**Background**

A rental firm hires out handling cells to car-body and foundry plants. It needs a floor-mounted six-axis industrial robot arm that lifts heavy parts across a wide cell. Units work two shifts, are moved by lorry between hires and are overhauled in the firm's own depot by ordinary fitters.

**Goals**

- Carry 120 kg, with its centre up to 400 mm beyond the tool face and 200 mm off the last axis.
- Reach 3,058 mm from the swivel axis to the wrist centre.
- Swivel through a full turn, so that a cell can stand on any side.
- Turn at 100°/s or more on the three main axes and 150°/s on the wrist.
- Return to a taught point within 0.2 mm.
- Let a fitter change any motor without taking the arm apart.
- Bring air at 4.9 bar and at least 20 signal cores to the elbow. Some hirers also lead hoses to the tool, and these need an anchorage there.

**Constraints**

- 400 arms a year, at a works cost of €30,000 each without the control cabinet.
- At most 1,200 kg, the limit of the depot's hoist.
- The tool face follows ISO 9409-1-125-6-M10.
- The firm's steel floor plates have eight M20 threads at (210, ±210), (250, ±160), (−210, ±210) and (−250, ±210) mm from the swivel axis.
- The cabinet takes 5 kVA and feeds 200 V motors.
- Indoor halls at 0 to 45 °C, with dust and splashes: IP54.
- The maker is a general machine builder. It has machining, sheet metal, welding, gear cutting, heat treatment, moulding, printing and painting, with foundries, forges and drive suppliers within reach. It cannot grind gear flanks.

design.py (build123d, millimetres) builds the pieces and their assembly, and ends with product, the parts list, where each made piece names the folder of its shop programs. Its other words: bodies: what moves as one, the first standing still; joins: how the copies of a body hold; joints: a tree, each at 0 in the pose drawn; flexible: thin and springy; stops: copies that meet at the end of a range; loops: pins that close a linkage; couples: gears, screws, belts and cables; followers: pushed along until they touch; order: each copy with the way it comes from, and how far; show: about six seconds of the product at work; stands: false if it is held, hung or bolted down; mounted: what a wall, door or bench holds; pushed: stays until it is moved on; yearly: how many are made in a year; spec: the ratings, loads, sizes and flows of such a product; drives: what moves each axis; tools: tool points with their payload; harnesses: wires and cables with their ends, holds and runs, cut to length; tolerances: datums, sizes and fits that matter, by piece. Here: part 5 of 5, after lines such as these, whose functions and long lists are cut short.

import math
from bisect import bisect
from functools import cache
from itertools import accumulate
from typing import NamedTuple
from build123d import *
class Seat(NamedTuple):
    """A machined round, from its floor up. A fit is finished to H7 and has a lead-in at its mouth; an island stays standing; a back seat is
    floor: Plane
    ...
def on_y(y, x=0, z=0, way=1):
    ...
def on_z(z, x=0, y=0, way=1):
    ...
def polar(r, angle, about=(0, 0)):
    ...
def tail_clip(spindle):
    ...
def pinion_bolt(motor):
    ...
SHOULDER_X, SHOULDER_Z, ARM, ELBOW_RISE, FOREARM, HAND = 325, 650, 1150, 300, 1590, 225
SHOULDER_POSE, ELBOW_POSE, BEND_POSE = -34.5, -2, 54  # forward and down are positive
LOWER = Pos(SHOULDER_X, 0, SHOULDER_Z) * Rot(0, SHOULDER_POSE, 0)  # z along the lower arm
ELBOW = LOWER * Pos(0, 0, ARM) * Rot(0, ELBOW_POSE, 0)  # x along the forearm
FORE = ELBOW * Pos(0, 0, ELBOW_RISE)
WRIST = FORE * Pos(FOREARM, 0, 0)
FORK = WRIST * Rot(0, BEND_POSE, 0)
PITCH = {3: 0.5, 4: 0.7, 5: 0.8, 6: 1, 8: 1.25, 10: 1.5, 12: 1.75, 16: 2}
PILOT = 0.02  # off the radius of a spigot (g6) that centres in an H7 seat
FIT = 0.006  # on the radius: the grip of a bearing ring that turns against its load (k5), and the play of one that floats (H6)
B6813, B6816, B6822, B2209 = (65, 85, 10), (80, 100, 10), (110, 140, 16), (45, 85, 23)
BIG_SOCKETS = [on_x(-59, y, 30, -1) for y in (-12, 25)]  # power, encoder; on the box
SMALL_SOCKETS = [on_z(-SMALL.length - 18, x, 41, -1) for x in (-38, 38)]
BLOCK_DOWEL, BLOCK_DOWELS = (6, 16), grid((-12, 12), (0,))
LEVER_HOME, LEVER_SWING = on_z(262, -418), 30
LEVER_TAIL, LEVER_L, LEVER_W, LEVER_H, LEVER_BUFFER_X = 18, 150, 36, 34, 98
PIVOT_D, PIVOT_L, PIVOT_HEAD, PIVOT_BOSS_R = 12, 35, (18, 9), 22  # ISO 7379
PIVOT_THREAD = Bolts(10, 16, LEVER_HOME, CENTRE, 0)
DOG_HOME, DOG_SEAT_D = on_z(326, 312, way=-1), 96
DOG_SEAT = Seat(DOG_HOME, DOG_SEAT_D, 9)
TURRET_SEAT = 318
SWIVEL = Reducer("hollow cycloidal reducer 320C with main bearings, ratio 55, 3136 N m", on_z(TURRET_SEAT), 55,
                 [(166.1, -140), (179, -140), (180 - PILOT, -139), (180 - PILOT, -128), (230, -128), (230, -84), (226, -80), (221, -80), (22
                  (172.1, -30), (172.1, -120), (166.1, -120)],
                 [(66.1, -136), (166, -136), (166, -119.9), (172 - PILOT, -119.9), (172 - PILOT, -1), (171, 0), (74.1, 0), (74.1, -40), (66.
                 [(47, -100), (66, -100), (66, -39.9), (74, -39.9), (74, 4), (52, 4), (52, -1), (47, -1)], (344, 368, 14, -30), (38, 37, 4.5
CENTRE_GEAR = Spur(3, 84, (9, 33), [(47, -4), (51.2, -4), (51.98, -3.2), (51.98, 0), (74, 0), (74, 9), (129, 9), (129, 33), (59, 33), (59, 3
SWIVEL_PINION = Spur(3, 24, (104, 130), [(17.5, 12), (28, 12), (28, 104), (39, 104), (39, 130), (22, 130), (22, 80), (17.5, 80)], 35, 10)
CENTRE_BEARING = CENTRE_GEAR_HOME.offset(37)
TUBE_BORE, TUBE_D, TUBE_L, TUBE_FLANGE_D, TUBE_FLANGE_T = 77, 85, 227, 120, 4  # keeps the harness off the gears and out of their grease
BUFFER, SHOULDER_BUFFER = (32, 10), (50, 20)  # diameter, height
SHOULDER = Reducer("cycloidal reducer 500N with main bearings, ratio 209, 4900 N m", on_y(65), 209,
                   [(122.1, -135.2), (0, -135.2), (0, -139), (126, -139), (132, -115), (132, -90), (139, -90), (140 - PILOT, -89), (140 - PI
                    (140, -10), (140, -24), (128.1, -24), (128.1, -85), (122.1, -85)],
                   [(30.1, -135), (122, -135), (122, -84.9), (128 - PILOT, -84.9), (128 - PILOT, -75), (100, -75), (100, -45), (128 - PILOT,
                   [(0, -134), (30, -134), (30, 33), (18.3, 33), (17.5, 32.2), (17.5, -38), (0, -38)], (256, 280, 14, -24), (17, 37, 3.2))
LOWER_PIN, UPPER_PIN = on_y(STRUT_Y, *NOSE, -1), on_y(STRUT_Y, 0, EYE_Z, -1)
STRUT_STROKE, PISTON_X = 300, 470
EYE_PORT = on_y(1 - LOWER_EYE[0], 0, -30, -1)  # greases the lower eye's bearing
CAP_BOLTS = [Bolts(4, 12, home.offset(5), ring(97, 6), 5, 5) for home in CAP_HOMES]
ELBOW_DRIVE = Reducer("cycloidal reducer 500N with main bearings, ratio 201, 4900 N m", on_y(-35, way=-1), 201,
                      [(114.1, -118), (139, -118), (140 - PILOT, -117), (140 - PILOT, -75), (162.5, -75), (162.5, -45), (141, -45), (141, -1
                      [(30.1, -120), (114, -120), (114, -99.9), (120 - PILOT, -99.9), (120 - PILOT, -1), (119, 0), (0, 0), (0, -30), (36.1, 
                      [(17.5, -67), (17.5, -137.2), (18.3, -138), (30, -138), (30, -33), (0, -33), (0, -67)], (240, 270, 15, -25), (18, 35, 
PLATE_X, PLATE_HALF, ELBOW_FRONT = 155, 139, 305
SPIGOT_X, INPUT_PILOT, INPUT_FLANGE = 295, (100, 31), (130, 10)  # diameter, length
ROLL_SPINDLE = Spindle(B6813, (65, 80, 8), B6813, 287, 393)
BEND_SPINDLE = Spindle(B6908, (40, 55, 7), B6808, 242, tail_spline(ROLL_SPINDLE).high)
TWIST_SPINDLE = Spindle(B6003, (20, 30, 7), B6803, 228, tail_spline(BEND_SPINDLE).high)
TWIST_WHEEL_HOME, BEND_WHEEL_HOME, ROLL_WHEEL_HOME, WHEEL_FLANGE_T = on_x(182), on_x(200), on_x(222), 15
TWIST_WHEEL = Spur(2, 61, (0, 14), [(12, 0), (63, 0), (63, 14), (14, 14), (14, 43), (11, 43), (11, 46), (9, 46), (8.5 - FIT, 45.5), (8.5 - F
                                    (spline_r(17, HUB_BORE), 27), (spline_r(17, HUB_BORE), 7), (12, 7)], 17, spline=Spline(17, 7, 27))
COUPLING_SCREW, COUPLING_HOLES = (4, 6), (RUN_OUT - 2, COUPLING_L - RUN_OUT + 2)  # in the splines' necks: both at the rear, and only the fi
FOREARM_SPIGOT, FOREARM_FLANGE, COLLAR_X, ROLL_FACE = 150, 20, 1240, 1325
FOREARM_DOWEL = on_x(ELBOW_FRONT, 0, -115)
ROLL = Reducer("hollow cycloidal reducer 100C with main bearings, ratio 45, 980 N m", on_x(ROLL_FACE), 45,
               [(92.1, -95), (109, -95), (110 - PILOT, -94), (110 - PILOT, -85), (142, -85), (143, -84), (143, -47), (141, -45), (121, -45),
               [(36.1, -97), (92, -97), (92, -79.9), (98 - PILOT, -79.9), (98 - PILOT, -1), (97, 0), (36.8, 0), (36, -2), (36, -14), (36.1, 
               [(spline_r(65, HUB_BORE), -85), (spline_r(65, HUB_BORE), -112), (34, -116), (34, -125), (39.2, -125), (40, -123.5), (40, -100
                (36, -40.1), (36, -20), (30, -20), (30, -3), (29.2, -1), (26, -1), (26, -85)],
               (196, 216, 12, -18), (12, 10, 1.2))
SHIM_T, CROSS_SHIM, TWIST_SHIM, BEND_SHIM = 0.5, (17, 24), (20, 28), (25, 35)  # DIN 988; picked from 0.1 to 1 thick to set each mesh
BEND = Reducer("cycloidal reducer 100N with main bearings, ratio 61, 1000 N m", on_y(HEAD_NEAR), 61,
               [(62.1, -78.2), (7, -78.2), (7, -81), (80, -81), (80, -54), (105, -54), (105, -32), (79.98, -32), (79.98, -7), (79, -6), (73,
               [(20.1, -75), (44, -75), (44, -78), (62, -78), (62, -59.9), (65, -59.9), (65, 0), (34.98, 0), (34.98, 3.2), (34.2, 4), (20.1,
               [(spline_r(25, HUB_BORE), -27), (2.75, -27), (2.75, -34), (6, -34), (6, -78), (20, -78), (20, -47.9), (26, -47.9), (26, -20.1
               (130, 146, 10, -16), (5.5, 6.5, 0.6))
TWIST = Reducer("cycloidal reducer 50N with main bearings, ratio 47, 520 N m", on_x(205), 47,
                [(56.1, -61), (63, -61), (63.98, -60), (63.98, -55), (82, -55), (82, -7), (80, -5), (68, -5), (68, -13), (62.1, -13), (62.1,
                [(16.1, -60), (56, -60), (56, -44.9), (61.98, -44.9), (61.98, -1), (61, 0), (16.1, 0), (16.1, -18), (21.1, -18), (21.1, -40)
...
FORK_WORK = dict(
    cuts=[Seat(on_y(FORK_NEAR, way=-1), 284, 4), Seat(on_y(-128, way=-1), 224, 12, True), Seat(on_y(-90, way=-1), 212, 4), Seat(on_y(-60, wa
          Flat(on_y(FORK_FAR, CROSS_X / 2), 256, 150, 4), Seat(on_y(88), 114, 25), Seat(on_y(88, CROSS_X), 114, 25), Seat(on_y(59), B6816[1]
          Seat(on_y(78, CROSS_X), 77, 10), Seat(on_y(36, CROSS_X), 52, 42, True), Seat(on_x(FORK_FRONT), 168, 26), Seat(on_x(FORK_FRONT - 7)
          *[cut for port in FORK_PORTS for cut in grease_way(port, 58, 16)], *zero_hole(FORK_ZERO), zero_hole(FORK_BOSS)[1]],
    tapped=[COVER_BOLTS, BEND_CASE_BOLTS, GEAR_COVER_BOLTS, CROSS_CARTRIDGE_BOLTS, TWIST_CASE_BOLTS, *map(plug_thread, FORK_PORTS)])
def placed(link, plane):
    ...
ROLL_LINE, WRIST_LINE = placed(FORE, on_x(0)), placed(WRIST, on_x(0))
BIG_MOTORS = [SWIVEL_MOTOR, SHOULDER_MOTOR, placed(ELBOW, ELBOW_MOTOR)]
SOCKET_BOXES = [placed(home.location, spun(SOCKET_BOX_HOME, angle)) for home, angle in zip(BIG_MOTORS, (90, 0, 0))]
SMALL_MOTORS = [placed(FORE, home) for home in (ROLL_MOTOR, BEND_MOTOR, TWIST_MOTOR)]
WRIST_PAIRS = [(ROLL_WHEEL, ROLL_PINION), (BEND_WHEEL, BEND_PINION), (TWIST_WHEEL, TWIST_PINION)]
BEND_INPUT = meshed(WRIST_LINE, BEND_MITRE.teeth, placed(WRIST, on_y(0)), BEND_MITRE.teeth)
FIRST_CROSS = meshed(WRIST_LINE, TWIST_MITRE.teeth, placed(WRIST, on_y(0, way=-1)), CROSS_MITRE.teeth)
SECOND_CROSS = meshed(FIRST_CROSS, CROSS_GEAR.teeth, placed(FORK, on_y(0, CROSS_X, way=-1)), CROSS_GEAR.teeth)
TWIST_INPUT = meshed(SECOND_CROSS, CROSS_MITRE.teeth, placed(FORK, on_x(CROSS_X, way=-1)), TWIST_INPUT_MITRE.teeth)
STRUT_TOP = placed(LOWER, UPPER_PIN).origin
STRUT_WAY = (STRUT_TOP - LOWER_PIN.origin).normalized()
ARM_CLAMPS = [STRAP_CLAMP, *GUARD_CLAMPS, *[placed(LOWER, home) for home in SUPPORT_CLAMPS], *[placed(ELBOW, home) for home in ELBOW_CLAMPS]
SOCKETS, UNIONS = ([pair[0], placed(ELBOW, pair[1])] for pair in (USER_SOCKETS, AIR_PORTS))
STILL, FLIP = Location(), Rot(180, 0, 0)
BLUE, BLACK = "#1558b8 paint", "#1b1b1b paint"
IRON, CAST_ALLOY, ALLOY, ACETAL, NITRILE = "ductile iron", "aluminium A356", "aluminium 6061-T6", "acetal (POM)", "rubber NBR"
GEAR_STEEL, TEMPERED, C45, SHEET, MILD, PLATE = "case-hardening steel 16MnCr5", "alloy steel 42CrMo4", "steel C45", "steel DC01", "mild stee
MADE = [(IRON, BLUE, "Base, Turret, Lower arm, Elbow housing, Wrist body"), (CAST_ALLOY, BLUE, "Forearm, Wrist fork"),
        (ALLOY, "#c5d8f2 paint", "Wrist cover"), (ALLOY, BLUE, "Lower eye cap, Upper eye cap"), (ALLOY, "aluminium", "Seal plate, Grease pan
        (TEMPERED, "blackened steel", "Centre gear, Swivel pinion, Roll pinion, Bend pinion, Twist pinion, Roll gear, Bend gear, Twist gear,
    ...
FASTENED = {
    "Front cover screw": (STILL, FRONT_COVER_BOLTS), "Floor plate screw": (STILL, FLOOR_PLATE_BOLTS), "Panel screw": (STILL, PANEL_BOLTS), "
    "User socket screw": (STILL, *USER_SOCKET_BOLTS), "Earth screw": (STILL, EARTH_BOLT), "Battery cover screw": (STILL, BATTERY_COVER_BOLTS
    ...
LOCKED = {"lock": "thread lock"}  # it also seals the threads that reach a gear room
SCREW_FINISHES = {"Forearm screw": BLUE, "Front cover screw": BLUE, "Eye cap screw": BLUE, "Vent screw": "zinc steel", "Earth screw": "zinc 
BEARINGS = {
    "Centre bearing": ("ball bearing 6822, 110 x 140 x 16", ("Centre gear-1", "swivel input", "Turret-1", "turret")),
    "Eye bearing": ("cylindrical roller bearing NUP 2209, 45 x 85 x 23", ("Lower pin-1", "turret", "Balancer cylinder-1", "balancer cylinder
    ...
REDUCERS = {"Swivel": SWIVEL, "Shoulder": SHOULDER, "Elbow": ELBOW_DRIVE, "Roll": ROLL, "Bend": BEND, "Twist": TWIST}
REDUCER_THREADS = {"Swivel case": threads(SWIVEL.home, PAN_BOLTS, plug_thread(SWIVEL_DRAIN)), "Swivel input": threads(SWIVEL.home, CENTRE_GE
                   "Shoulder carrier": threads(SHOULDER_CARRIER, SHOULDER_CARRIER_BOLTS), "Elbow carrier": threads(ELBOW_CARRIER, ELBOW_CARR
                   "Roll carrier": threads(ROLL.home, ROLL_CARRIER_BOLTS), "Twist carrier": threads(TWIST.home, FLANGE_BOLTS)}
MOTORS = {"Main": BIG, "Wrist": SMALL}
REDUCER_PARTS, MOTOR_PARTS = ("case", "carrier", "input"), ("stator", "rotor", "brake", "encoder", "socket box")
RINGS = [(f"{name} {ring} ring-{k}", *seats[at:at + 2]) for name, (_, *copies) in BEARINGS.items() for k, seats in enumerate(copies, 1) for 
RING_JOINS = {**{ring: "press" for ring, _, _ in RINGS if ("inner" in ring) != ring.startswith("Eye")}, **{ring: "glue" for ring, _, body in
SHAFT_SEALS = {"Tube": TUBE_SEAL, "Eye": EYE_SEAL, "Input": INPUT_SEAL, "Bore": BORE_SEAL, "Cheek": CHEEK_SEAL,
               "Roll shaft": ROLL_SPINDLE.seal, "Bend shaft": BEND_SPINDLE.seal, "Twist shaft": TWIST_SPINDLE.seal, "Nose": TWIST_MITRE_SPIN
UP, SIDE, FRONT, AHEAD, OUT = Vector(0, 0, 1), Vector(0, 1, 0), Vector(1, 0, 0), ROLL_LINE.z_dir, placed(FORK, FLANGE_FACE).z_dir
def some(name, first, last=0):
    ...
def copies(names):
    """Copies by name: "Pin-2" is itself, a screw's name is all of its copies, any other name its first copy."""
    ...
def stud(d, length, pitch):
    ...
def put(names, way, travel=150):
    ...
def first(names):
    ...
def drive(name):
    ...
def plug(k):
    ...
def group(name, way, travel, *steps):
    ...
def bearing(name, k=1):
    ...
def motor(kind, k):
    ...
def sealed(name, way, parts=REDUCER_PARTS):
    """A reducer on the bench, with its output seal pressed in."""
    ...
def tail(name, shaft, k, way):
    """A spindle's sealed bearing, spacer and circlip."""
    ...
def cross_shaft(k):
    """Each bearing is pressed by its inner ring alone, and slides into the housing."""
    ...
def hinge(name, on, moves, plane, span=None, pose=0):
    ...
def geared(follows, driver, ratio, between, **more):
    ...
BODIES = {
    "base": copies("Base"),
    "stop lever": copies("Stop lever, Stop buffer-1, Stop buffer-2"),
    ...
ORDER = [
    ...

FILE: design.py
    *[step for k, name in enumerate(("Roll", "Bend", "Twist"), 1) for step in
      group(f"{name.lower()} motor", -AHEAD, 120, first(motor("Wrist", k)), put(f"{name} pinion", AHEAD), put(f"Wrist pinion retainer-{k}", AHEAD), put(f"Wrist pinion screw-{k}", AHEAD))],
    drive("Wrist motor screw"),
    *group("wrist body", AHEAD, 250,
           first("Wrist body"), plug(5),
           *group("mitre cartridge", -AHEAD, 280,
                  first("Mitre cartridge"), put("Bend shaft seal-1", AHEAD),
                  *group("bend mitre", AHEAD, 150, first("Bend mitre gear"), put("Nose seal", AHEAD), put(bearing("Bend shaft"), -AHEAD),
                         *group("twist mitre", AHEAD, 150, first("Twist mitre gear"), put(bearing("Nose"), -AHEAD)), *tail("Core", "Twist", 1, -AHEAD)),
                  *tail("Cartridge", "Bend", 1, -AHEAD)),
           drive("Cartridge screw")),
    drive("Roll carrier screw"),
    *group("fork", OUT, 220, first("Wrist fork"), plug(6), plug(7), put("Cheek seal", SIDE)),
    *group("bend journal", SIDE, 150, first("Bend journal"), put(bearing("Cheek"), -SIDE), *cross_shaft(1)),
    drive("Journal screw"),
    *group("bend reducer", -SIDE, 150, *sealed("Bend", SIDE), *group("bend input", SIDE, 60, first("Bend input mitre gear"), put("Bend shim", -SIDE, 40)), put("Mitre screw-1", -SIDE, 80)),
    drive("Bend carrier screw"), drive("Bend case screw"),
    *group("cross cartridge", SIDE, 150, first("Cross cartridge"), *cross_shaft(2)),
    drive("Cross cartridge screw"), put("Cross gear-1", SIDE), put("Cross gear-2", SIDE), put(some("End washer", 1, 2), SIDE), drive("Cross gear screw"), put("Gear cover", SIDE), drive("Gear cover screw"), drive("Filler screw"),
    *group("twist reducer", OUT, 100, *sealed("Twist", OUT), *group("twist input", -OUT, 60, first("Twist input mitre gear"), put("Twist shim", OUT, 40)), put("Mitre screw-2", OUT, 60)),
    drive("Twist case screw"), put("Tool flange", OUT), drive("Flange screw"),
    *group("wrist cover", -SIDE, 60, first("Wrist cover"), put("Cover O-ring", SIDE, 20)), drive("Wrist cover screw"), drive("Vent screw"),
    put("Turret guard", -SIDE), drive("Guard screw"),
    put(some("Support post", 1, 3), -SIDE), put("Harness support", -SIDE), drive("Support screw"), put("Elbow bracket", placed(ELBOW, ELBOW_BRACKET_HOME).y_dir, 60), drive("Elbow bracket screw"),
    *[{"put": [name], "path": [-FRONT * 60, -SIDE * 60, UP * 15, -FRONT * 320]} for name in ("Trunk clamp-1", "Clamp screw-1", "Clamp screw-2")],
    *[{"put": [f"Trunk gland-{k}"], "path": [UP * 30, SIDE * 30 * side, UP * 300]} for k, side in ((1, -1), (2, 1))],
    *[put(names, ARM_CLAMPS[k - 1].z_dir, 60) for k in (1, 4, 5, 6, 7) for names in (some("Harness clamp", k), some("Clamp screw", 2 * k + 1, 2 * k + 2))],
    *[{"put": names, "path": [SIDE * 58, UP * 110, -SIDE * 250]} for names in (some("Harness clamp", 2, 3), some("Clamp screw", 5, 8))],
    {"put": ["Cable hood-1"], "path": [UP * 90, UP * 60 - FRONT * 45, -SIDE * 400]}, drive("Hood screw"), drive("Dress pack screw"),
    put("Earth lock washer", -FRONT), drive("Earth screw"), put("Rear gasket", -FRONT),
    *group("connector panel", -FRONT, 100, first("Connector panel"), put("Main socket", -FRONT), drive("Main socket screw"), put("User socket-1", -FRONT), put(some("User socket screw", 1, 4), -FRONT),
           put("Air union-1", -FRONT), put("Union nut-1", FRONT), put(some("Blanking plate", 1, 2), -FRONT), drive("Blanking plate screw")),
    drive("Panel screw"),
    put("User socket-2", SOCKETS[1].z_dir, 30), put(some("User socket screw", 5, 8), SOCKETS[1].z_dir, 80), put("Air union-2", UNIONS[1].z_dir, 30), put("Union nut-2", -UNIONS[1].z_dir, 30),
    put("Air elbow", -UNIONS[1].z_dir, 30),
    *group("battery cover", -FRONT, 100, first("Battery cover"), put(some("Standoff", 1, 6), -FRONT), put("Encoder board", FRONT), drive("Board screw"), put("Backup battery", FRONT), drive("Battery screw")),
    drive("Battery cover screw"), put("Front gasket", FRONT), put("Front cover", FRONT), drive("Front cover screw")]


# ================================================================ wiring
# The cabinet holds the six servo amplifiers, the brake supply and the two-channel stop circuit, which cuts both. They reach the robot at the main socket:
#   200 V three-phase from one amplifier an axis: 26 A, which holds the load at full reach, to each main motor on 8 mm2, and 8 A to each wrist motor on 2 mm2; 2.5 times that for seconds;
#   each motor has its earth core, and the base casting its own earth wire;
#   24 V from one brake output an axis: 1.2 A and 0.6 A, on a pair beside the motor's cores;
#   5 V, 0.9 A, and a serial pair of its own for each encoder, terminated in the encoder and in its amplifier. The encoder board passes the pairs on to six screened cables,
#   adds 3.6 V from the backup battery, and earths all screens through its screws and the cabinet's cable.
# The user's 24 cores and one air hose run from the base's panel to the elbow bracket.
# The motors' cores lie loose in the greased sleeve, and no cable in the trunk is thicker than they are, so that all bear the swivel's twist. Their ETFE bears 150 C.
AXES = ("swivel", "shoulder", "elbow", "roll", "bend", "twist")
ENCODER_NETS = [("VBAT", "GND", f"DATA{k}+", f"DATA{k}-", "GND", "+5V", "SCREEN") for k in range(1, len(AXES) + 1)]
ENCODER_COLOURS = ("orange", "grey", "blue", "white", "black", "red", "green")  # the last is the screen's drain wire
MOTOR_CORES = (("U", "red"), ("V", "white"), ("W", "blue"), ("PE", "green-yellow"), ("brake+", "brown"), ("brake-", "black"))
FEED_CORES = (("SCREEN", "green", 0), ("GND", "grey", 0.45), *[(net, colour, 0.03) for nets in ENCODER_NETS for net, colour in zip(nets[2:4], ENCODER_COLOURS[2:4])], ("GND", "black", 0.45), ("VIN", "red", 0.9))
COIL = [*[(*polar(155, angle), 45) for angle in range(240, 401, 40)], (35, 140, 42), (-35, 90, 60), (-35, 25, 115), (0, 0, 200), (0, 0, 370)]  # round the drum and up the guard tube: it takes the swivel's twist
# the main socket's groups of contacts: how many, their amps, and their place in module widths from the middle; the last of the main ones is the frame's earth
CONTACTS = {"main": (13, 40, -1.5), "wrist": (20, 16, 1), "signal": (25, 4, 2.5)}
PHASE_PINS = [(name, 4 * k) for name in ("main", "wrist") for k in range(3)]  # by axis: the group, and the pin before the first
BRAKE_PINS, FEED_PIN = [("wrist", 12 + 2 * k) for k in range(4)] + [("signal", 0), ("signal", 2)], 4


def spot(link, *point):
    return (link * Pos(*point)).position


def leaving(copy, by, mouth, way=1, **more):
    return {"on": copy, "by": by, "at": mouth.origin, "out": mouth.z_dir * way, **more}


def breakout(link, point, along):
    return {"at": spot(link, *point), "along": (spot(link, *along) - link.position).normalized()}


def sleeved(*via, cover="grey sleeve"):
    return {"via": list(via), "cover": cover}

def motor_ends(k, axis):
    copy, sockets, plug = (f"Main motor socket box-{k + 1}", BIG_SOCKETS, "M40 6 black") if k < 3 else (f"Wrist motor brake-{k - 2}", SMALL_SOCKETS, "M17 6 black")
    power, encoder = (placed((SOCKET_BOXES + SMALL_MOTORS)[k].location, socket) for socket in sockets)
    style = {"keyed": "axis label", **({"exit": -FRONT} if axis == "swivel" else {})}
    return {f"{axis} power": leaving(copy, plug, power, **style), f"{axis} encoder": leaving(copy, "M12 8", encoder, **style),
            f"{axis} port": {"board": "Encoder board-1", "ref": f"J{k + 2}", "keyed": "axis label and stepped lead lengths"}}


def motor_cores(k, axis):
    """Net, pin on the main socket, pin on the motor, colour, mm2 and amps."""
    size, amps, brake = (8, 26, 1.2) if k < 3 else (2, 8, 0.6)
    pins = [f"{name} contacts.{before + n + 1}" for (name, before), count in ((PHASE_PINS[k], 4), (BRAKE_PINS[k], 2)) for n in range(count)]
    loads = [(size, amps)] * 3 + [(size, 0)] + [(0.5, brake)] * 2
    return [(net if net == "PE" else f"{axis} {net}", pins[n], n + 1, colour, *loads[n]) for n, (net, colour) in enumerate(MOTOR_CORES)]


def motor_wires(k, axis):
    return [[net, pin, f"{axis} power.{its_pin}", f"{size} mm2 {colour} ETFE flex 600 V", amps] for net, pin, its_pin, colour, size, amps in motor_cores(k, axis)]


def encoder_cable(k, axis):
    return {"kind": "7x0.14 screened twisted-pair ETFE torsion robot cable", "d": 4.2, "from": f"{axis} port", "to": f"{axis} encoder",
            "cores": [[net, str(pin), str(pin), colour, 0.15] for pin, (net, colour) in enumerate(zip(ENCODER_NETS[k], ENCODER_COLOURS), 1)]}


HARNESSES = [
    {"name": "Internal", "after": "Elbow bracket screw-1",
     "ends": {**{f"{name} contacts": leaving("Connector panel-1", f"heavy-duty {count}", placed(MAIN_SOCKET.location, on_z(-14, 0, place * MODULE_W)), -1, drawn="Main socket-1", amps=amps, fitted_in_place=True)
                 for name, (count, amps, place) in CONTACTS.items()},
              "earth": {"on": "Earth screw-1", "by": "ring M6", "at": EARTH_BOLT.seat.offset(-EARTH_BOLT.grip).origin, "out": -SIDE, "row": -FRONT},
              "feed": {"board": "Encoder board-1", "ref": "J1"},
              # the user's cable ends in crimp contacts behind a cable clamp
              "user in": leaving("User socket-1", "mould", SOCKETS[0].offset(-BACKSHELL), -1, fitted_in_place=True),
              "user out": {"on": "User socket-2", "by": "mould", "at": SOCKETS[1].offset(10 - BACKSHELL).origin - SIDE * USER_SOCKET_D / 2, "out": -SIDE, "fitted_in_place": True},
              "air in": leaving("Air union-1", "fitting", UNIONS[0], -1), "air out": leaving("Air elbow-1", "fitting", placed(UNIONS[1].location, AIR_BRANCH.offset(HOSE[1]))),
              **{name: end for k, axis in enumerate(AXES) for name, end in motor_ends(k, axis).items()}},
     "holds": {"trunk 1": {"by": "Trunk clamp-1", "at": TRUNK_CLAMP.offset(TRUNK_D / 2).origin, "along": TRUNK_CLAMP.x_dir},
               "trunk 2": {"by": "Trunk gland-1", "at": GLAND_HOME.offset((GLAND_PLATE - GLAND_DEPTH) / 2).origin, "along": UP},
               **{f"harness {k}": {"by": f"Harness clamp-{k}", "at": home.offset(ARM_BUNDLE_D / 2).origin, "along": home.x_dir} for k, home in enumerate(ARM_CLAMPS, 1)},
               "box": breakout(STILL, (-232, 98, 85), (1, -0.3, 0)), "cheek": breakout(STILL, (95, 250, 735), (1, 0.4, 0.4)), "pedestal": breakout(STILL, (-290, -5, 472), (-0.35, -1, -0.25)),
               "bracket": breakout(ELBOW, (-141, 5, 229), (0, 1, 0)), "side": breakout(ELBOW, (-200, 205, 200), (-0.4, 0.7, -0.7)), "rear": breakout(ELBOW, (-175, 50, 330), (0, -0.5, 1))},
     "runs": [*[sleeved(f"{name} contacts", 220, "box", cover="ties") for name in CONTACTS], ["main contacts", 130, "earth"], ["signal contacts", 390, "feed"],
              sleeved("user in", 215, "box", cover="ties"), ["air in", 270, "box"],
              *[[f"{axis} port", 384 - 23 * k, (-305, 72, 98), "box"] for k, axis in enumerate(AXES)],
              sleeved("box", 142, "trunk 1"), sleeved("trunk 1", 1280, *COIL, "trunk 2"),
              sleeved("trunk 2", 430, (30, 50, 620), (20, 135, 655), "cheek", cover="sleeve"), sleeved("cheek", 100, "shoulder power", cover="sleeve"), ["cheek", 155, "shoulder encoder"],
              # the shoulder's loop is let out to serve the whole range
              sleeved("trunk 2", 485, (-15, 30, 585), (-70, 76, 598), (-170, 84, 560), (-250, 65, 505), "pedestal"),
              sleeved("pedestal", 98, "harness 1", 405, (-255, -195, 450), (-150, -232, 430), "harness 2", 195, "harness 3", 600, (235, -320, 640), (205, -335, 800),
                      "harness 4", 451, "harness 5", 610, spot(LOWER, -40, -285, 1080), "harness 6", 215, "harness 7", 55, "bracket", cover=f"grey sleeve {ARM_BUNDLE_D - 1}"),
              sleeved("pedestal", 230, "swivel power", cover="sleeve"), ["pedestal", 220, "swivel encoder"],
              sleeved("bracket", 125, "user out", cover="sleeve"), ["bracket", 95, "air out"], sleeved("bracket", 245, spot(ELBOW * ELBOW_BRACKET_HOME.location, 100, 314, 35), "side", cover="sleeve"),
              sleeved("side", 130, "elbow power", cover="sleeve"), ["side", 185, "elbow encoder"], sleeved("bracket", 120, "rear", cover="sleeve"),
              *[sleeved("rear", length, f"{axis} power", cover="sleeve") for axis, length in zip(AXES[3:], (205, 215, 125))],
              *[["rear", length, f"{axis} encoder"] for axis, length in zip(AXES[3:], (150, 160, 145))]],
     "wires": [["PE", f"main contacts.{CONTACTS['main'][0]}", "earth.1", "8 mm2 green-yellow"], *[wire for k, axis in enumerate(AXES) for wire in motor_wires(k, axis)]],
     "cables": [*[encoder_cable(k, axis) for k, axis in enumerate(AXES)],
                {"kind": "16x0.25 screened twisted-pair cable", "d": 8.5, "from": "signal contacts", "to": "feed", "cores": [[net, str(FEED_PIN + pin), str(pin), *core] for pin, (net, *core) in enumerate(FEED_CORES, 1)]},
                *[{"kind": "4x0.5 ETFE torsion robot cable", "d": 4.2, "from": "user in", "to": "user out", "amps": 2}] * 6,
                {"kind": "grey PU hose {}x{}".format(*HOSE), "d": HOSE[0], "from": "air in", "to": "air out"}]},
    {"name": "Battery lead", "after": "Battery screw-1",
     "ends": {"pack": leaving("Backup battery-1", "lead", placed(BATTERY_HOME.location, on_y(BATTERY[1] / 2, 0, BATTERY[2] - 4)), row=SIDE), "board": {"board": "Encoder board-1", "ref": "J8"}},
     "runs": [["pack", 110, "board"]],
     "wires": [["CELL1", "pack.1", "board.1", "AWG24 red", 0.01], ["GND", "pack.2", "board.2", "AWG24 black", 0.01]]}]


def band(at, d, size="H7"):
    return {"at": at, "d": d, "size": size}


def bored(work, *more):
    """The fits of a casting, with their band."""
    fits = [cut for cut in work["cuts"] if isinstance(cut, Seat) and cut.fit]
    return [band(seat.floor.offset(seat.height / 2).origin, seat.d) for seat in (*fits, *more)]


def forearm_datums(rise, pilot, way):
    """The face, pilot and dowel hole that set the forearm on the elbow housing."""
    return [(ELBOW_FRONT, 0, rise + pilot / 2 + 10), (ELBOW_FRONT - 5, 0, rise + pilot / 2), FOREARM_DOWEL.offset(5 * way).origin + Vector(0, 0, rise)]


TOLERANCES = {
    "Base": {"features": bored(BASE_WORK)}, "Turret": {"features": bored(TURRET_WORK, DOG_SEAT)}, "Lower arm": {"features": bored(ARM_WORK)},
    "Elbow housing": {"datums": forearm_datums(ELBOW_RISE, FOREARM_SPIGOT, -1), "features": bored(ELBOW_WORK)},
    "Forearm": {"datums": forearm_datums(0, FOREARM_SPIGOT - 2 * PILOT, 1), "features": [*bored(FOREARM_WORK), band((ELBOW_FRONT - 5, 0, 0), FOREARM_SPIGOT - 2 * PILOT, "h8")]},
    "Wrist body": {"features": bored(WRIST_WORK)}, "Wrist fork": {"features": bored(FORK_WORK)},
    "Swivel dog": {"features": [band((0, 0, 5), DOG_SEAT_D - 2 * PILOT, "h7")]}, "Bend journal": {"features": [band((0, 0, -75), B6816[0] + 2 * FIT, "h6")]},
    "Input cartridge": {"features": [band((0, 0, SPIGOT_X + 10), INPUT_PILOT[0] - 2 * PILOT, "h6"), *[band((0, 0, z), B6813[1] + 2 * FIT, "H6") for z in (ROLL_SPINDLE.start + 5, ROLL_SPINDLE.end - 5)]]},
    "Twist gear": {"features": [band((0, 0, 38), TWIST_WHEEL.bore - 2 * FIT, "H6")]}, "Twist shaft": {"features": [band((0, 0, TWIST_WHEEL_HOME.origin.X + 38), TWIST_WHEEL.bore + 2 * FIT, "h5")]},
    "Tool flange": {"features": [band((0, 0, -4), 2 * REGISTER_R, "h6"), band((0, 0, -4), 2 * RECESS_R)]}}

product = {
    "name": "Six-axis industrial robot arm, 120 kg",
    "yearly": 400,
    "pieces": {
        **{name: {"folder": name.lower().replace(" ", "_"), "material": material, "finish": finish} for material, finish, names in MADE for name in names.split(", ")},
        **{name: {"bought": f"ISO4762 M{bolts.d}x{bolts.length}", "finish": SCREW_FINISHES.get(name, "blackened steel"), **({} if name in ("Vent screw", "Earth screw") else LOCKED)}
           for name, (_, bolts, *_) in FASTENED.items()},
        **{f"{name} {ring} ring": {"bought": kind[0], "material": "bearing steel 100Cr6", "finish": "steel"} for name, kind in BEARINGS.items() for ring in ("inner", "outer")},
        **{f"{name} reducer {part}": {"bought": unit.name, "material": "alloy steel 42CrMo4", "finish": BLUE if part == "case" else "steel", "grams": 1000 * kg,
                                        "threads": REDUCER_THREADS.get(f"{name} {part}", [])} for name, unit in REDUCERS.items() for part, kg in zip(REDUCER_PARTS, unit.kg)},
        **{f"{name} seal": {"bought": "radial shaft seal {:.0f} x {} x {}".format(*unit.seal), "material": "rubber FKM", "finish": "black rubber"} for name, unit in REDUCERS.items()},
        **{f"{name} motor {part}": {"bought": unit.name, "grams": 1000 * kg, **({"finish": "steel", "threads": threads(Plane.XY, pinion_bolt(unit))} if part == "rotor" else {"finish": BLACK})}
           for name, unit in MOTORS.items() for part, kg in zip(MOTOR_PARTS, unit.kg)},
        **{f"Balancer {part}": {"bought": f"gas spring balancer 22 kN, stroke {STRUT_STROKE}, with eyes and charging valve", "material": C45, "finish": BLUE, "grams": grams, "threads": tapped}
           for part, grams, tapped in (("cylinder", 24000, threads(LOWER_PIN, CAP_BOLTS[0]) + threads(Plane.XY, plug_thread(EYE_PORT))), ("rod", 10500, threads(UPPER_PIN, CAP_BOLTS[1])))},
        **{f"{name} seal": {"bought": "radial shaft seal {} x {} x {}".format(*size), "material": "rubber FKM", "finish": "black rubber"} for name, size in SHAFT_SEALS.items()},
        "Cover O-ring": {"bought": "ORING 219x3", "material": "rubber NBR"},
        "Coupling set screw": {"bought": "ISO4026 M{}x{}".format(*COUPLING_SCREW), **LOCKED},
        **{f"{name} circlip": {"bought": f"circlip DIN 471 {clip.seat} x {clip.thick}", "material": "spring steel", "finish": "blackened steel", "flexible": True}
           for name, clip in zip(("Roll", "Bend", "Twist"), map(tail_clip, (ROLL_SPINDLE, BEND_SPINDLE, TWIST_SPINDLE)))},
        **{f"{name} shim": {"bought": "shim ring DIN 988 {} x {} x {}".format(*size, SHIM_T), "material": "spring steel", "finish": "steel"}
           for name, size in (("Cross", CROSS_SHIM), ("Twist", TWIST_SHIM), ("Bend", BEND_SHIM))},
        "Grease plug": {"bought": "ISO4026 M8x8", **LOCKED},
        "Zero block dowel": {"bought": "ISO2338 {}x{}".format(*BLOCK_DOWEL)},
        **{name: {"bought": "diamond locating pin {} x {}, hardened and ground, shank p6, head f7".format(*size), "material": "bearing steel 100Cr6", "finish": "steel"}
           for name, size in (("Forearm dowel", DOWEL), ("Zero block diamond pin", BLOCK_DOWEL))},
        "Lever pivot": {"bought": f"shoulder screw ISO 7379 {PIVOT_D} x {PIVOT_L}, M10", "material": "alloy steel 42CrMo4", "finish": "zinc steel", "threads": stud(10, PIVOT_THREAD.length, PITCH[10]), **LOCKED},
        "Trunk gland": {"bought": f"half of a split expanding cable gland, {TUBE_BORE} mm tube, {TRUNK_D} mm cable", "material": NITRILE, "finish": "black rubber", "grams": 190},
        "End washer": {"bought": "large washer 5.3 x 22 x 1.5", "material": MILD, "finish": "zinc steel"},
        "Earth lock washer": {"bought": "serrated lock washer DIN 6798 A 6.4", "material": "spring steel", "finish": "zinc steel"},
        "Standoff": {"bought": "STANDOFF M3x10"},
        "Core plug": {"bought": "cup plug DIN 443, 70", "material": SHEET, "finish": BLUE},
        "Grease nipple": {"bought": "grease nipple DIN 71412 A M8", "material": MILD, "finish": "zinc steel", "threads": stud(8, 5.5, PITCH[8])},
        **{f"{name} buffer": {"bought": "polyurethane stop buffer {} x {}, 95 Shore A, on a steel plate with M8 stud".format(*size), "material": "TPU", "finish": "black rubber", "grams": grams,
                              "threads": stud(8, 10, PITCH[8])} for name, size, grams in (("Stop", BUFFER, 25), ("Shoulder", SHOULDER_BUFFER, 85))},
        "Trunk clamp": {"bought": f"two-hole saddle clamp, {TRUNK_D} mm", "material": SHEET, "finish": "zinc steel"},
        "Harness clamp": {"bought": f"two-hole saddle clamp, {ARM_BUNDLE_D} mm", "material": SHEET, "finish": "zinc steel"},
        "Main socket": {"bought": "heavy-duty modular bulkhead connector, crimp contacts 12 x 40 A and 20 x 16 A at 500 V, 25 x 4 A at 50 V", "finish": "grey paint", "grams": 450},
        "User socket": {"bought": "round flange receptacle JL05-2A24-28 with backshell and cap", "finish": "zinc steel", "grams": 70},
        "Air union": {"bought": f"bulkhead push-in air fitting, Rc3/8 to {HOSE[0]} mm hose, M{UNION_D} x 1", "material": "brass C360", "finish": "nickel", "threads": stud(UNION_D, UNION_L, 1)},
        "Air elbow": {"bought": f"plug-in elbow air fitting, {HOSE[0]} mm stem and hose", "material": "PBT-GF30", "finish": "grey plastic", "grams": 16},
        "Union nut": {"bought": f"bulkhead lock nut M{UNION_D} x 1", "material": "brass C360", "finish": "nickel", "threads": [{"male": False, "d": UNION_D, "pitch": 1, "from": [0, 0, 0], "to": [0, 0, 5]}]},
        "Backup battery": {"bought": "encoder backup pack, primary lithium thionyl chloride 3.6 V 5.2 Ah, with fuse and leads", "finish": "black plastic", "grams": 55}},
    "bodies": {body: members + [ring for ring, _, its_body in RINGS if its_body == body] for body, members in BODIES.items()},
    # The screwed faces of every gear room and of the floor plate take liquid gasket, which is no piece here
    "joins": [*[[ring, seat, RING_JOINS[ring]] for ring, seat, _ in RINGS if ring in RING_JOINS],
              *[[f"{name} seal-1", f"{name} reducer case-1", "press"] for name in REDUCERS], ["Tube seal-1", "Grease pan-1", "press"], ["Cheek seal-1", "Wrist fork-1", "press"],
              ["Input seal-1", "Seal plate-1", "press"], ["Eye seal-1", "Balancer cylinder-1", "press"], ["Eye seal-2", "Balancer rod-1", "press"],
              *[[f"Core plug-{k}", casing, "press"] for k, casing in enumerate(["Lower arm-1"] * 2 + ["Elbow housing-1"] * 2, 1)],
              *[[standoff, "Battery cover-1", "press"] for standoff in some("Standoff", 1, 6)],
              ["Lower pin-1", "Turret-1", "press"], ["Upper pin-1", "Lower arm-1", "press"],
              ["Forearm dowel-1", "Elbow housing-1", "press"], *[[dowel, "Base-1", "press"] for dowel in copies("Zero block dowel, Zero block diamond pin")],
              ["Roll shaft seal-1", "Input cartridge-1", "press"], ["Bend shaft seal-2", "Roll shaft-1", "press"], ["Twist shaft seal-1", "Bend shaft-1", "press"],
              ["Bore seal-1", "Roll reducer carrier-1", "press"], ["Bend shaft seal-1", "Mitre cartridge-1", "press"], ["Nose seal-1", "Bend mitre gear-1", "press"],
              ["Twist gear-1", "Twist shaft-1", "press"], ["Tube liner-1", "Guard tube-1", "snap"], *[[half, "Guard tube-1", "press"] for half in some("Trunk gland", 1, 2)],
              ["Air elbow-1", "Air union-2", "press"],  # pushed into the collet
              ["Seal plate-1", "Forearm-1", "glue"]],  # anaerobic retaining compound
    # The ranges and the payload are those of the bare wrist; with a hose pack on the tool flange's rim, out to 125 mm from the axis, the controller keeps to 210, 120 and 210 degrees and 105 kg.
    "joints": [
        hinge("swivel", "base", "turret", on_z(TURRET_SEAT - 60), (-180, 180)),
        hinge("shoulder", "turret", "lower arm", placed(LOWER, on_y(0)), (-60, 76), SHOULDER_POSE),
        hinge("elbow", "lower arm", "upper arm", placed(ELBOW, on_y(0)), (-90, 86), ELBOW_POSE),
        hinge("roll", "upper arm", "wrist", placed(FORE, ROLL.home.offset(-50)), (-360, 360)),
        hinge("bend", "wrist", "fork", placed(WRIST, on_y(0)), (-130, 130), BEND_POSE),
        hinge("twist", "fork", "flange", placed(FORK, TWIST.home.offset(-30)), (-360, 360)),
        hinge("swivel input", "turret", "swivel input", CENTRE_BEARING),
        *[hinge(f"{name} rotor", on, f"{name} rotor", home) for name, on, home in
          zip(("swivel", "shoulder", "elbow", "roll", "bend", "twist"), ["turret"] * 2 + ["upper arm"] * 4, BIG_MOTORS + SMALL_MOTORS)],
        hinge("roll shaft", "upper arm", "roll shaft", ROLL_LINE.offset(ROLL_SPINDLE.start)),
        # at the rear the bend shaft runs in the roll shaft, and the twist shaft runs in the bend shaft at both ends
        *[hinge(f"{name} shaft", "wrist", f"{name} shaft", WRIST_LINE.offset(-60)) for name in ("bend", "twist")],
        hinge("bend input", "wrist", "bend input", BEND_INPUT.offset(-80)),
        hinge("first cross shaft", "wrist", "first cross shaft", FIRST_CROSS.offset(-60)),
        hinge("second cross shaft", "fork", "second cross shaft", SECOND_CROSS.offset(-60)),
        hinge("twist input", "fork", "twist input", TWIST_INPUT.offset(-60)),
        hinge("stop lever", "base", "stop lever", LEVER_HOME.offset(LEVER_H / 2), (-LEVER_SWING, LEVER_SWING)),
        hinge("balancer swing", "turret", "balancer cylinder", LOWER_PIN),
        {"name": "balancer stroke", "type": "slide", "on": "balancer cylinder", "moves": "balancer rod", "at": LOWER_PIN.origin + STRUT_WAY * 500, "axis": STRUT_WAY}],
    "loops": [{"between": ["balancer rod", "lower arm"], "at": STRUT_TOP, "axis": SIDE}],
    "followers": [{"joint": "stop lever", "between": ["Stop lever-1", "Swivel dog-1"], "pushed": True}],
    "stops": [{"joint": "stop lever", "at": side * LEVER_SWING, "between": [f"Stop buffer-{k}", "Base-1"]} for k, side in ((1, 1), (2, -1))],
    # The wrist is a differential: the bend motor also turns with the roll axis, and the twist motor with both roll and bend.
    "couples": [
        geared("swivel input", "swivel", SWIVEL.ratio, "Swivel reducer input, Swivel reducer carrier", unit=True),
        geared("swivel rotor", "swivel input", CENTRE_GEAR.teeth / SWIVEL_PINION.teeth, "Swivel pinion, Centre gear"),
        geared("shoulder rotor", "shoulder", SHOULDER.ratio, "Shoulder reducer input, Shoulder reducer case", unit=True),
        geared("elbow rotor", "elbow", ELBOW_DRIVE.ratio, "Elbow reducer input, Elbow reducer carrier", unit=True),
        geared("roll shaft", "roll", ROLL.ratio, "Roll reducer input, Roll reducer carrier", unit=True),
        geared("bend input", "bend", -BEND.ratio, "Bend reducer input, Bend reducer case", unit=True),
        geared("bend shaft", "bend input", -1, "Bend mitre gear, Bend input mitre gear"),
        geared("twist input", "twist", -TWIST.ratio, "Twist reducer input, Twist reducer carrier", unit=True),
        geared("second cross shaft", "twist input", -1, "Cross mitre gear-2, Twist input mitre gear"),
        geared("first cross shaft", "second cross shaft", -1, "Cross gear-1, Cross gear-2"),
        geared("twist shaft", "first cross shaft", -1, "Twist mitre gear, Cross mitre gear-1"),
        *[geared(f"{name.lower()} rotor", f"{name.lower()} shaft", -wheel.teeth / pinion.teeth, f"{name} pinion, {name} gear") for name, (wheel, pinion) in zip(("Roll", "Bend", "Twist"), WRIST_PAIRS)]],
    # At full reach, with 120 kg as far out as the wrist allows, the elbow holds 4.7 kN m, and the shoulder 10.4, of which the balancer takes 5.6.
    "drives": [{"joint": joint, "by": motor(kind, k)[:2], "rated": rated, "peak": peak, "speed": speed, "brake": True, **more} for joint, kind, k, rated, peak, speed, more in (
        ("swivel", "Main", 1, 3136, 7840, 125, {}), ("shoulder", "Main", 2, 4900, 12250, 115, {}), ("elbow", "Main", 3, 4780, 11900, 125, {}),
        ("roll", "Wrist", 1, 883, 2200, 182, {}), ("bend", "Wrist", 2, 883, 2200, 175, {"with": "roll"}), ("twist", "Wrist", 3, 520, 1300, 265, {"with": "bend"}))],
    "tools": [{"on": "Tool flange-1", "at": placed(FORK, FLANGE_FACE).origin, "payload_kg": 120}],
    "harnesses": HARNESSES,
    "tolerances": TOLERANCES,
    "order": ORDER,
    "show": [{"move": {"swivel": -35, "shoulder": 58, "elbow": 2, "bend": 12.5}, "seconds": 1.4},
             {"move": {"shoulder": 70, "elbow": 2.5, "bend": 0, "twist": 180}, "seconds": 0.7},
             {"move": {"swivel": 10, "shoulder": 30, "elbow": -4, "bend": 46.5, "twist": 90}, "seconds": 1},
             {"move": {"swivel": 85, "shoulder": 55, "elbow": -16, "roll": 90, "bend": -100, "twist": -120}, "seconds": 1.5},
             {"move": {"swivel": 0, "shoulder": 0, "elbow": 0, "roll": 0, "bend": 0, "twist": 0}, "seconds": 1.4}],
    "stands": False, "mounted": ["Base-1"],
    "spec": {"grams": 1090000, "volts": 200, "watts": 5000, "ip": 54, "celsius": [0, 45], "mates": [["Tool flange-1", "PCD 125"]],
             "flows": [{"of": "air", "bar": 4.9, "in": UNIONS[0].offset(8).origin, "out": UNIONS[1].offset(8).origin, "bore": 8}]}}
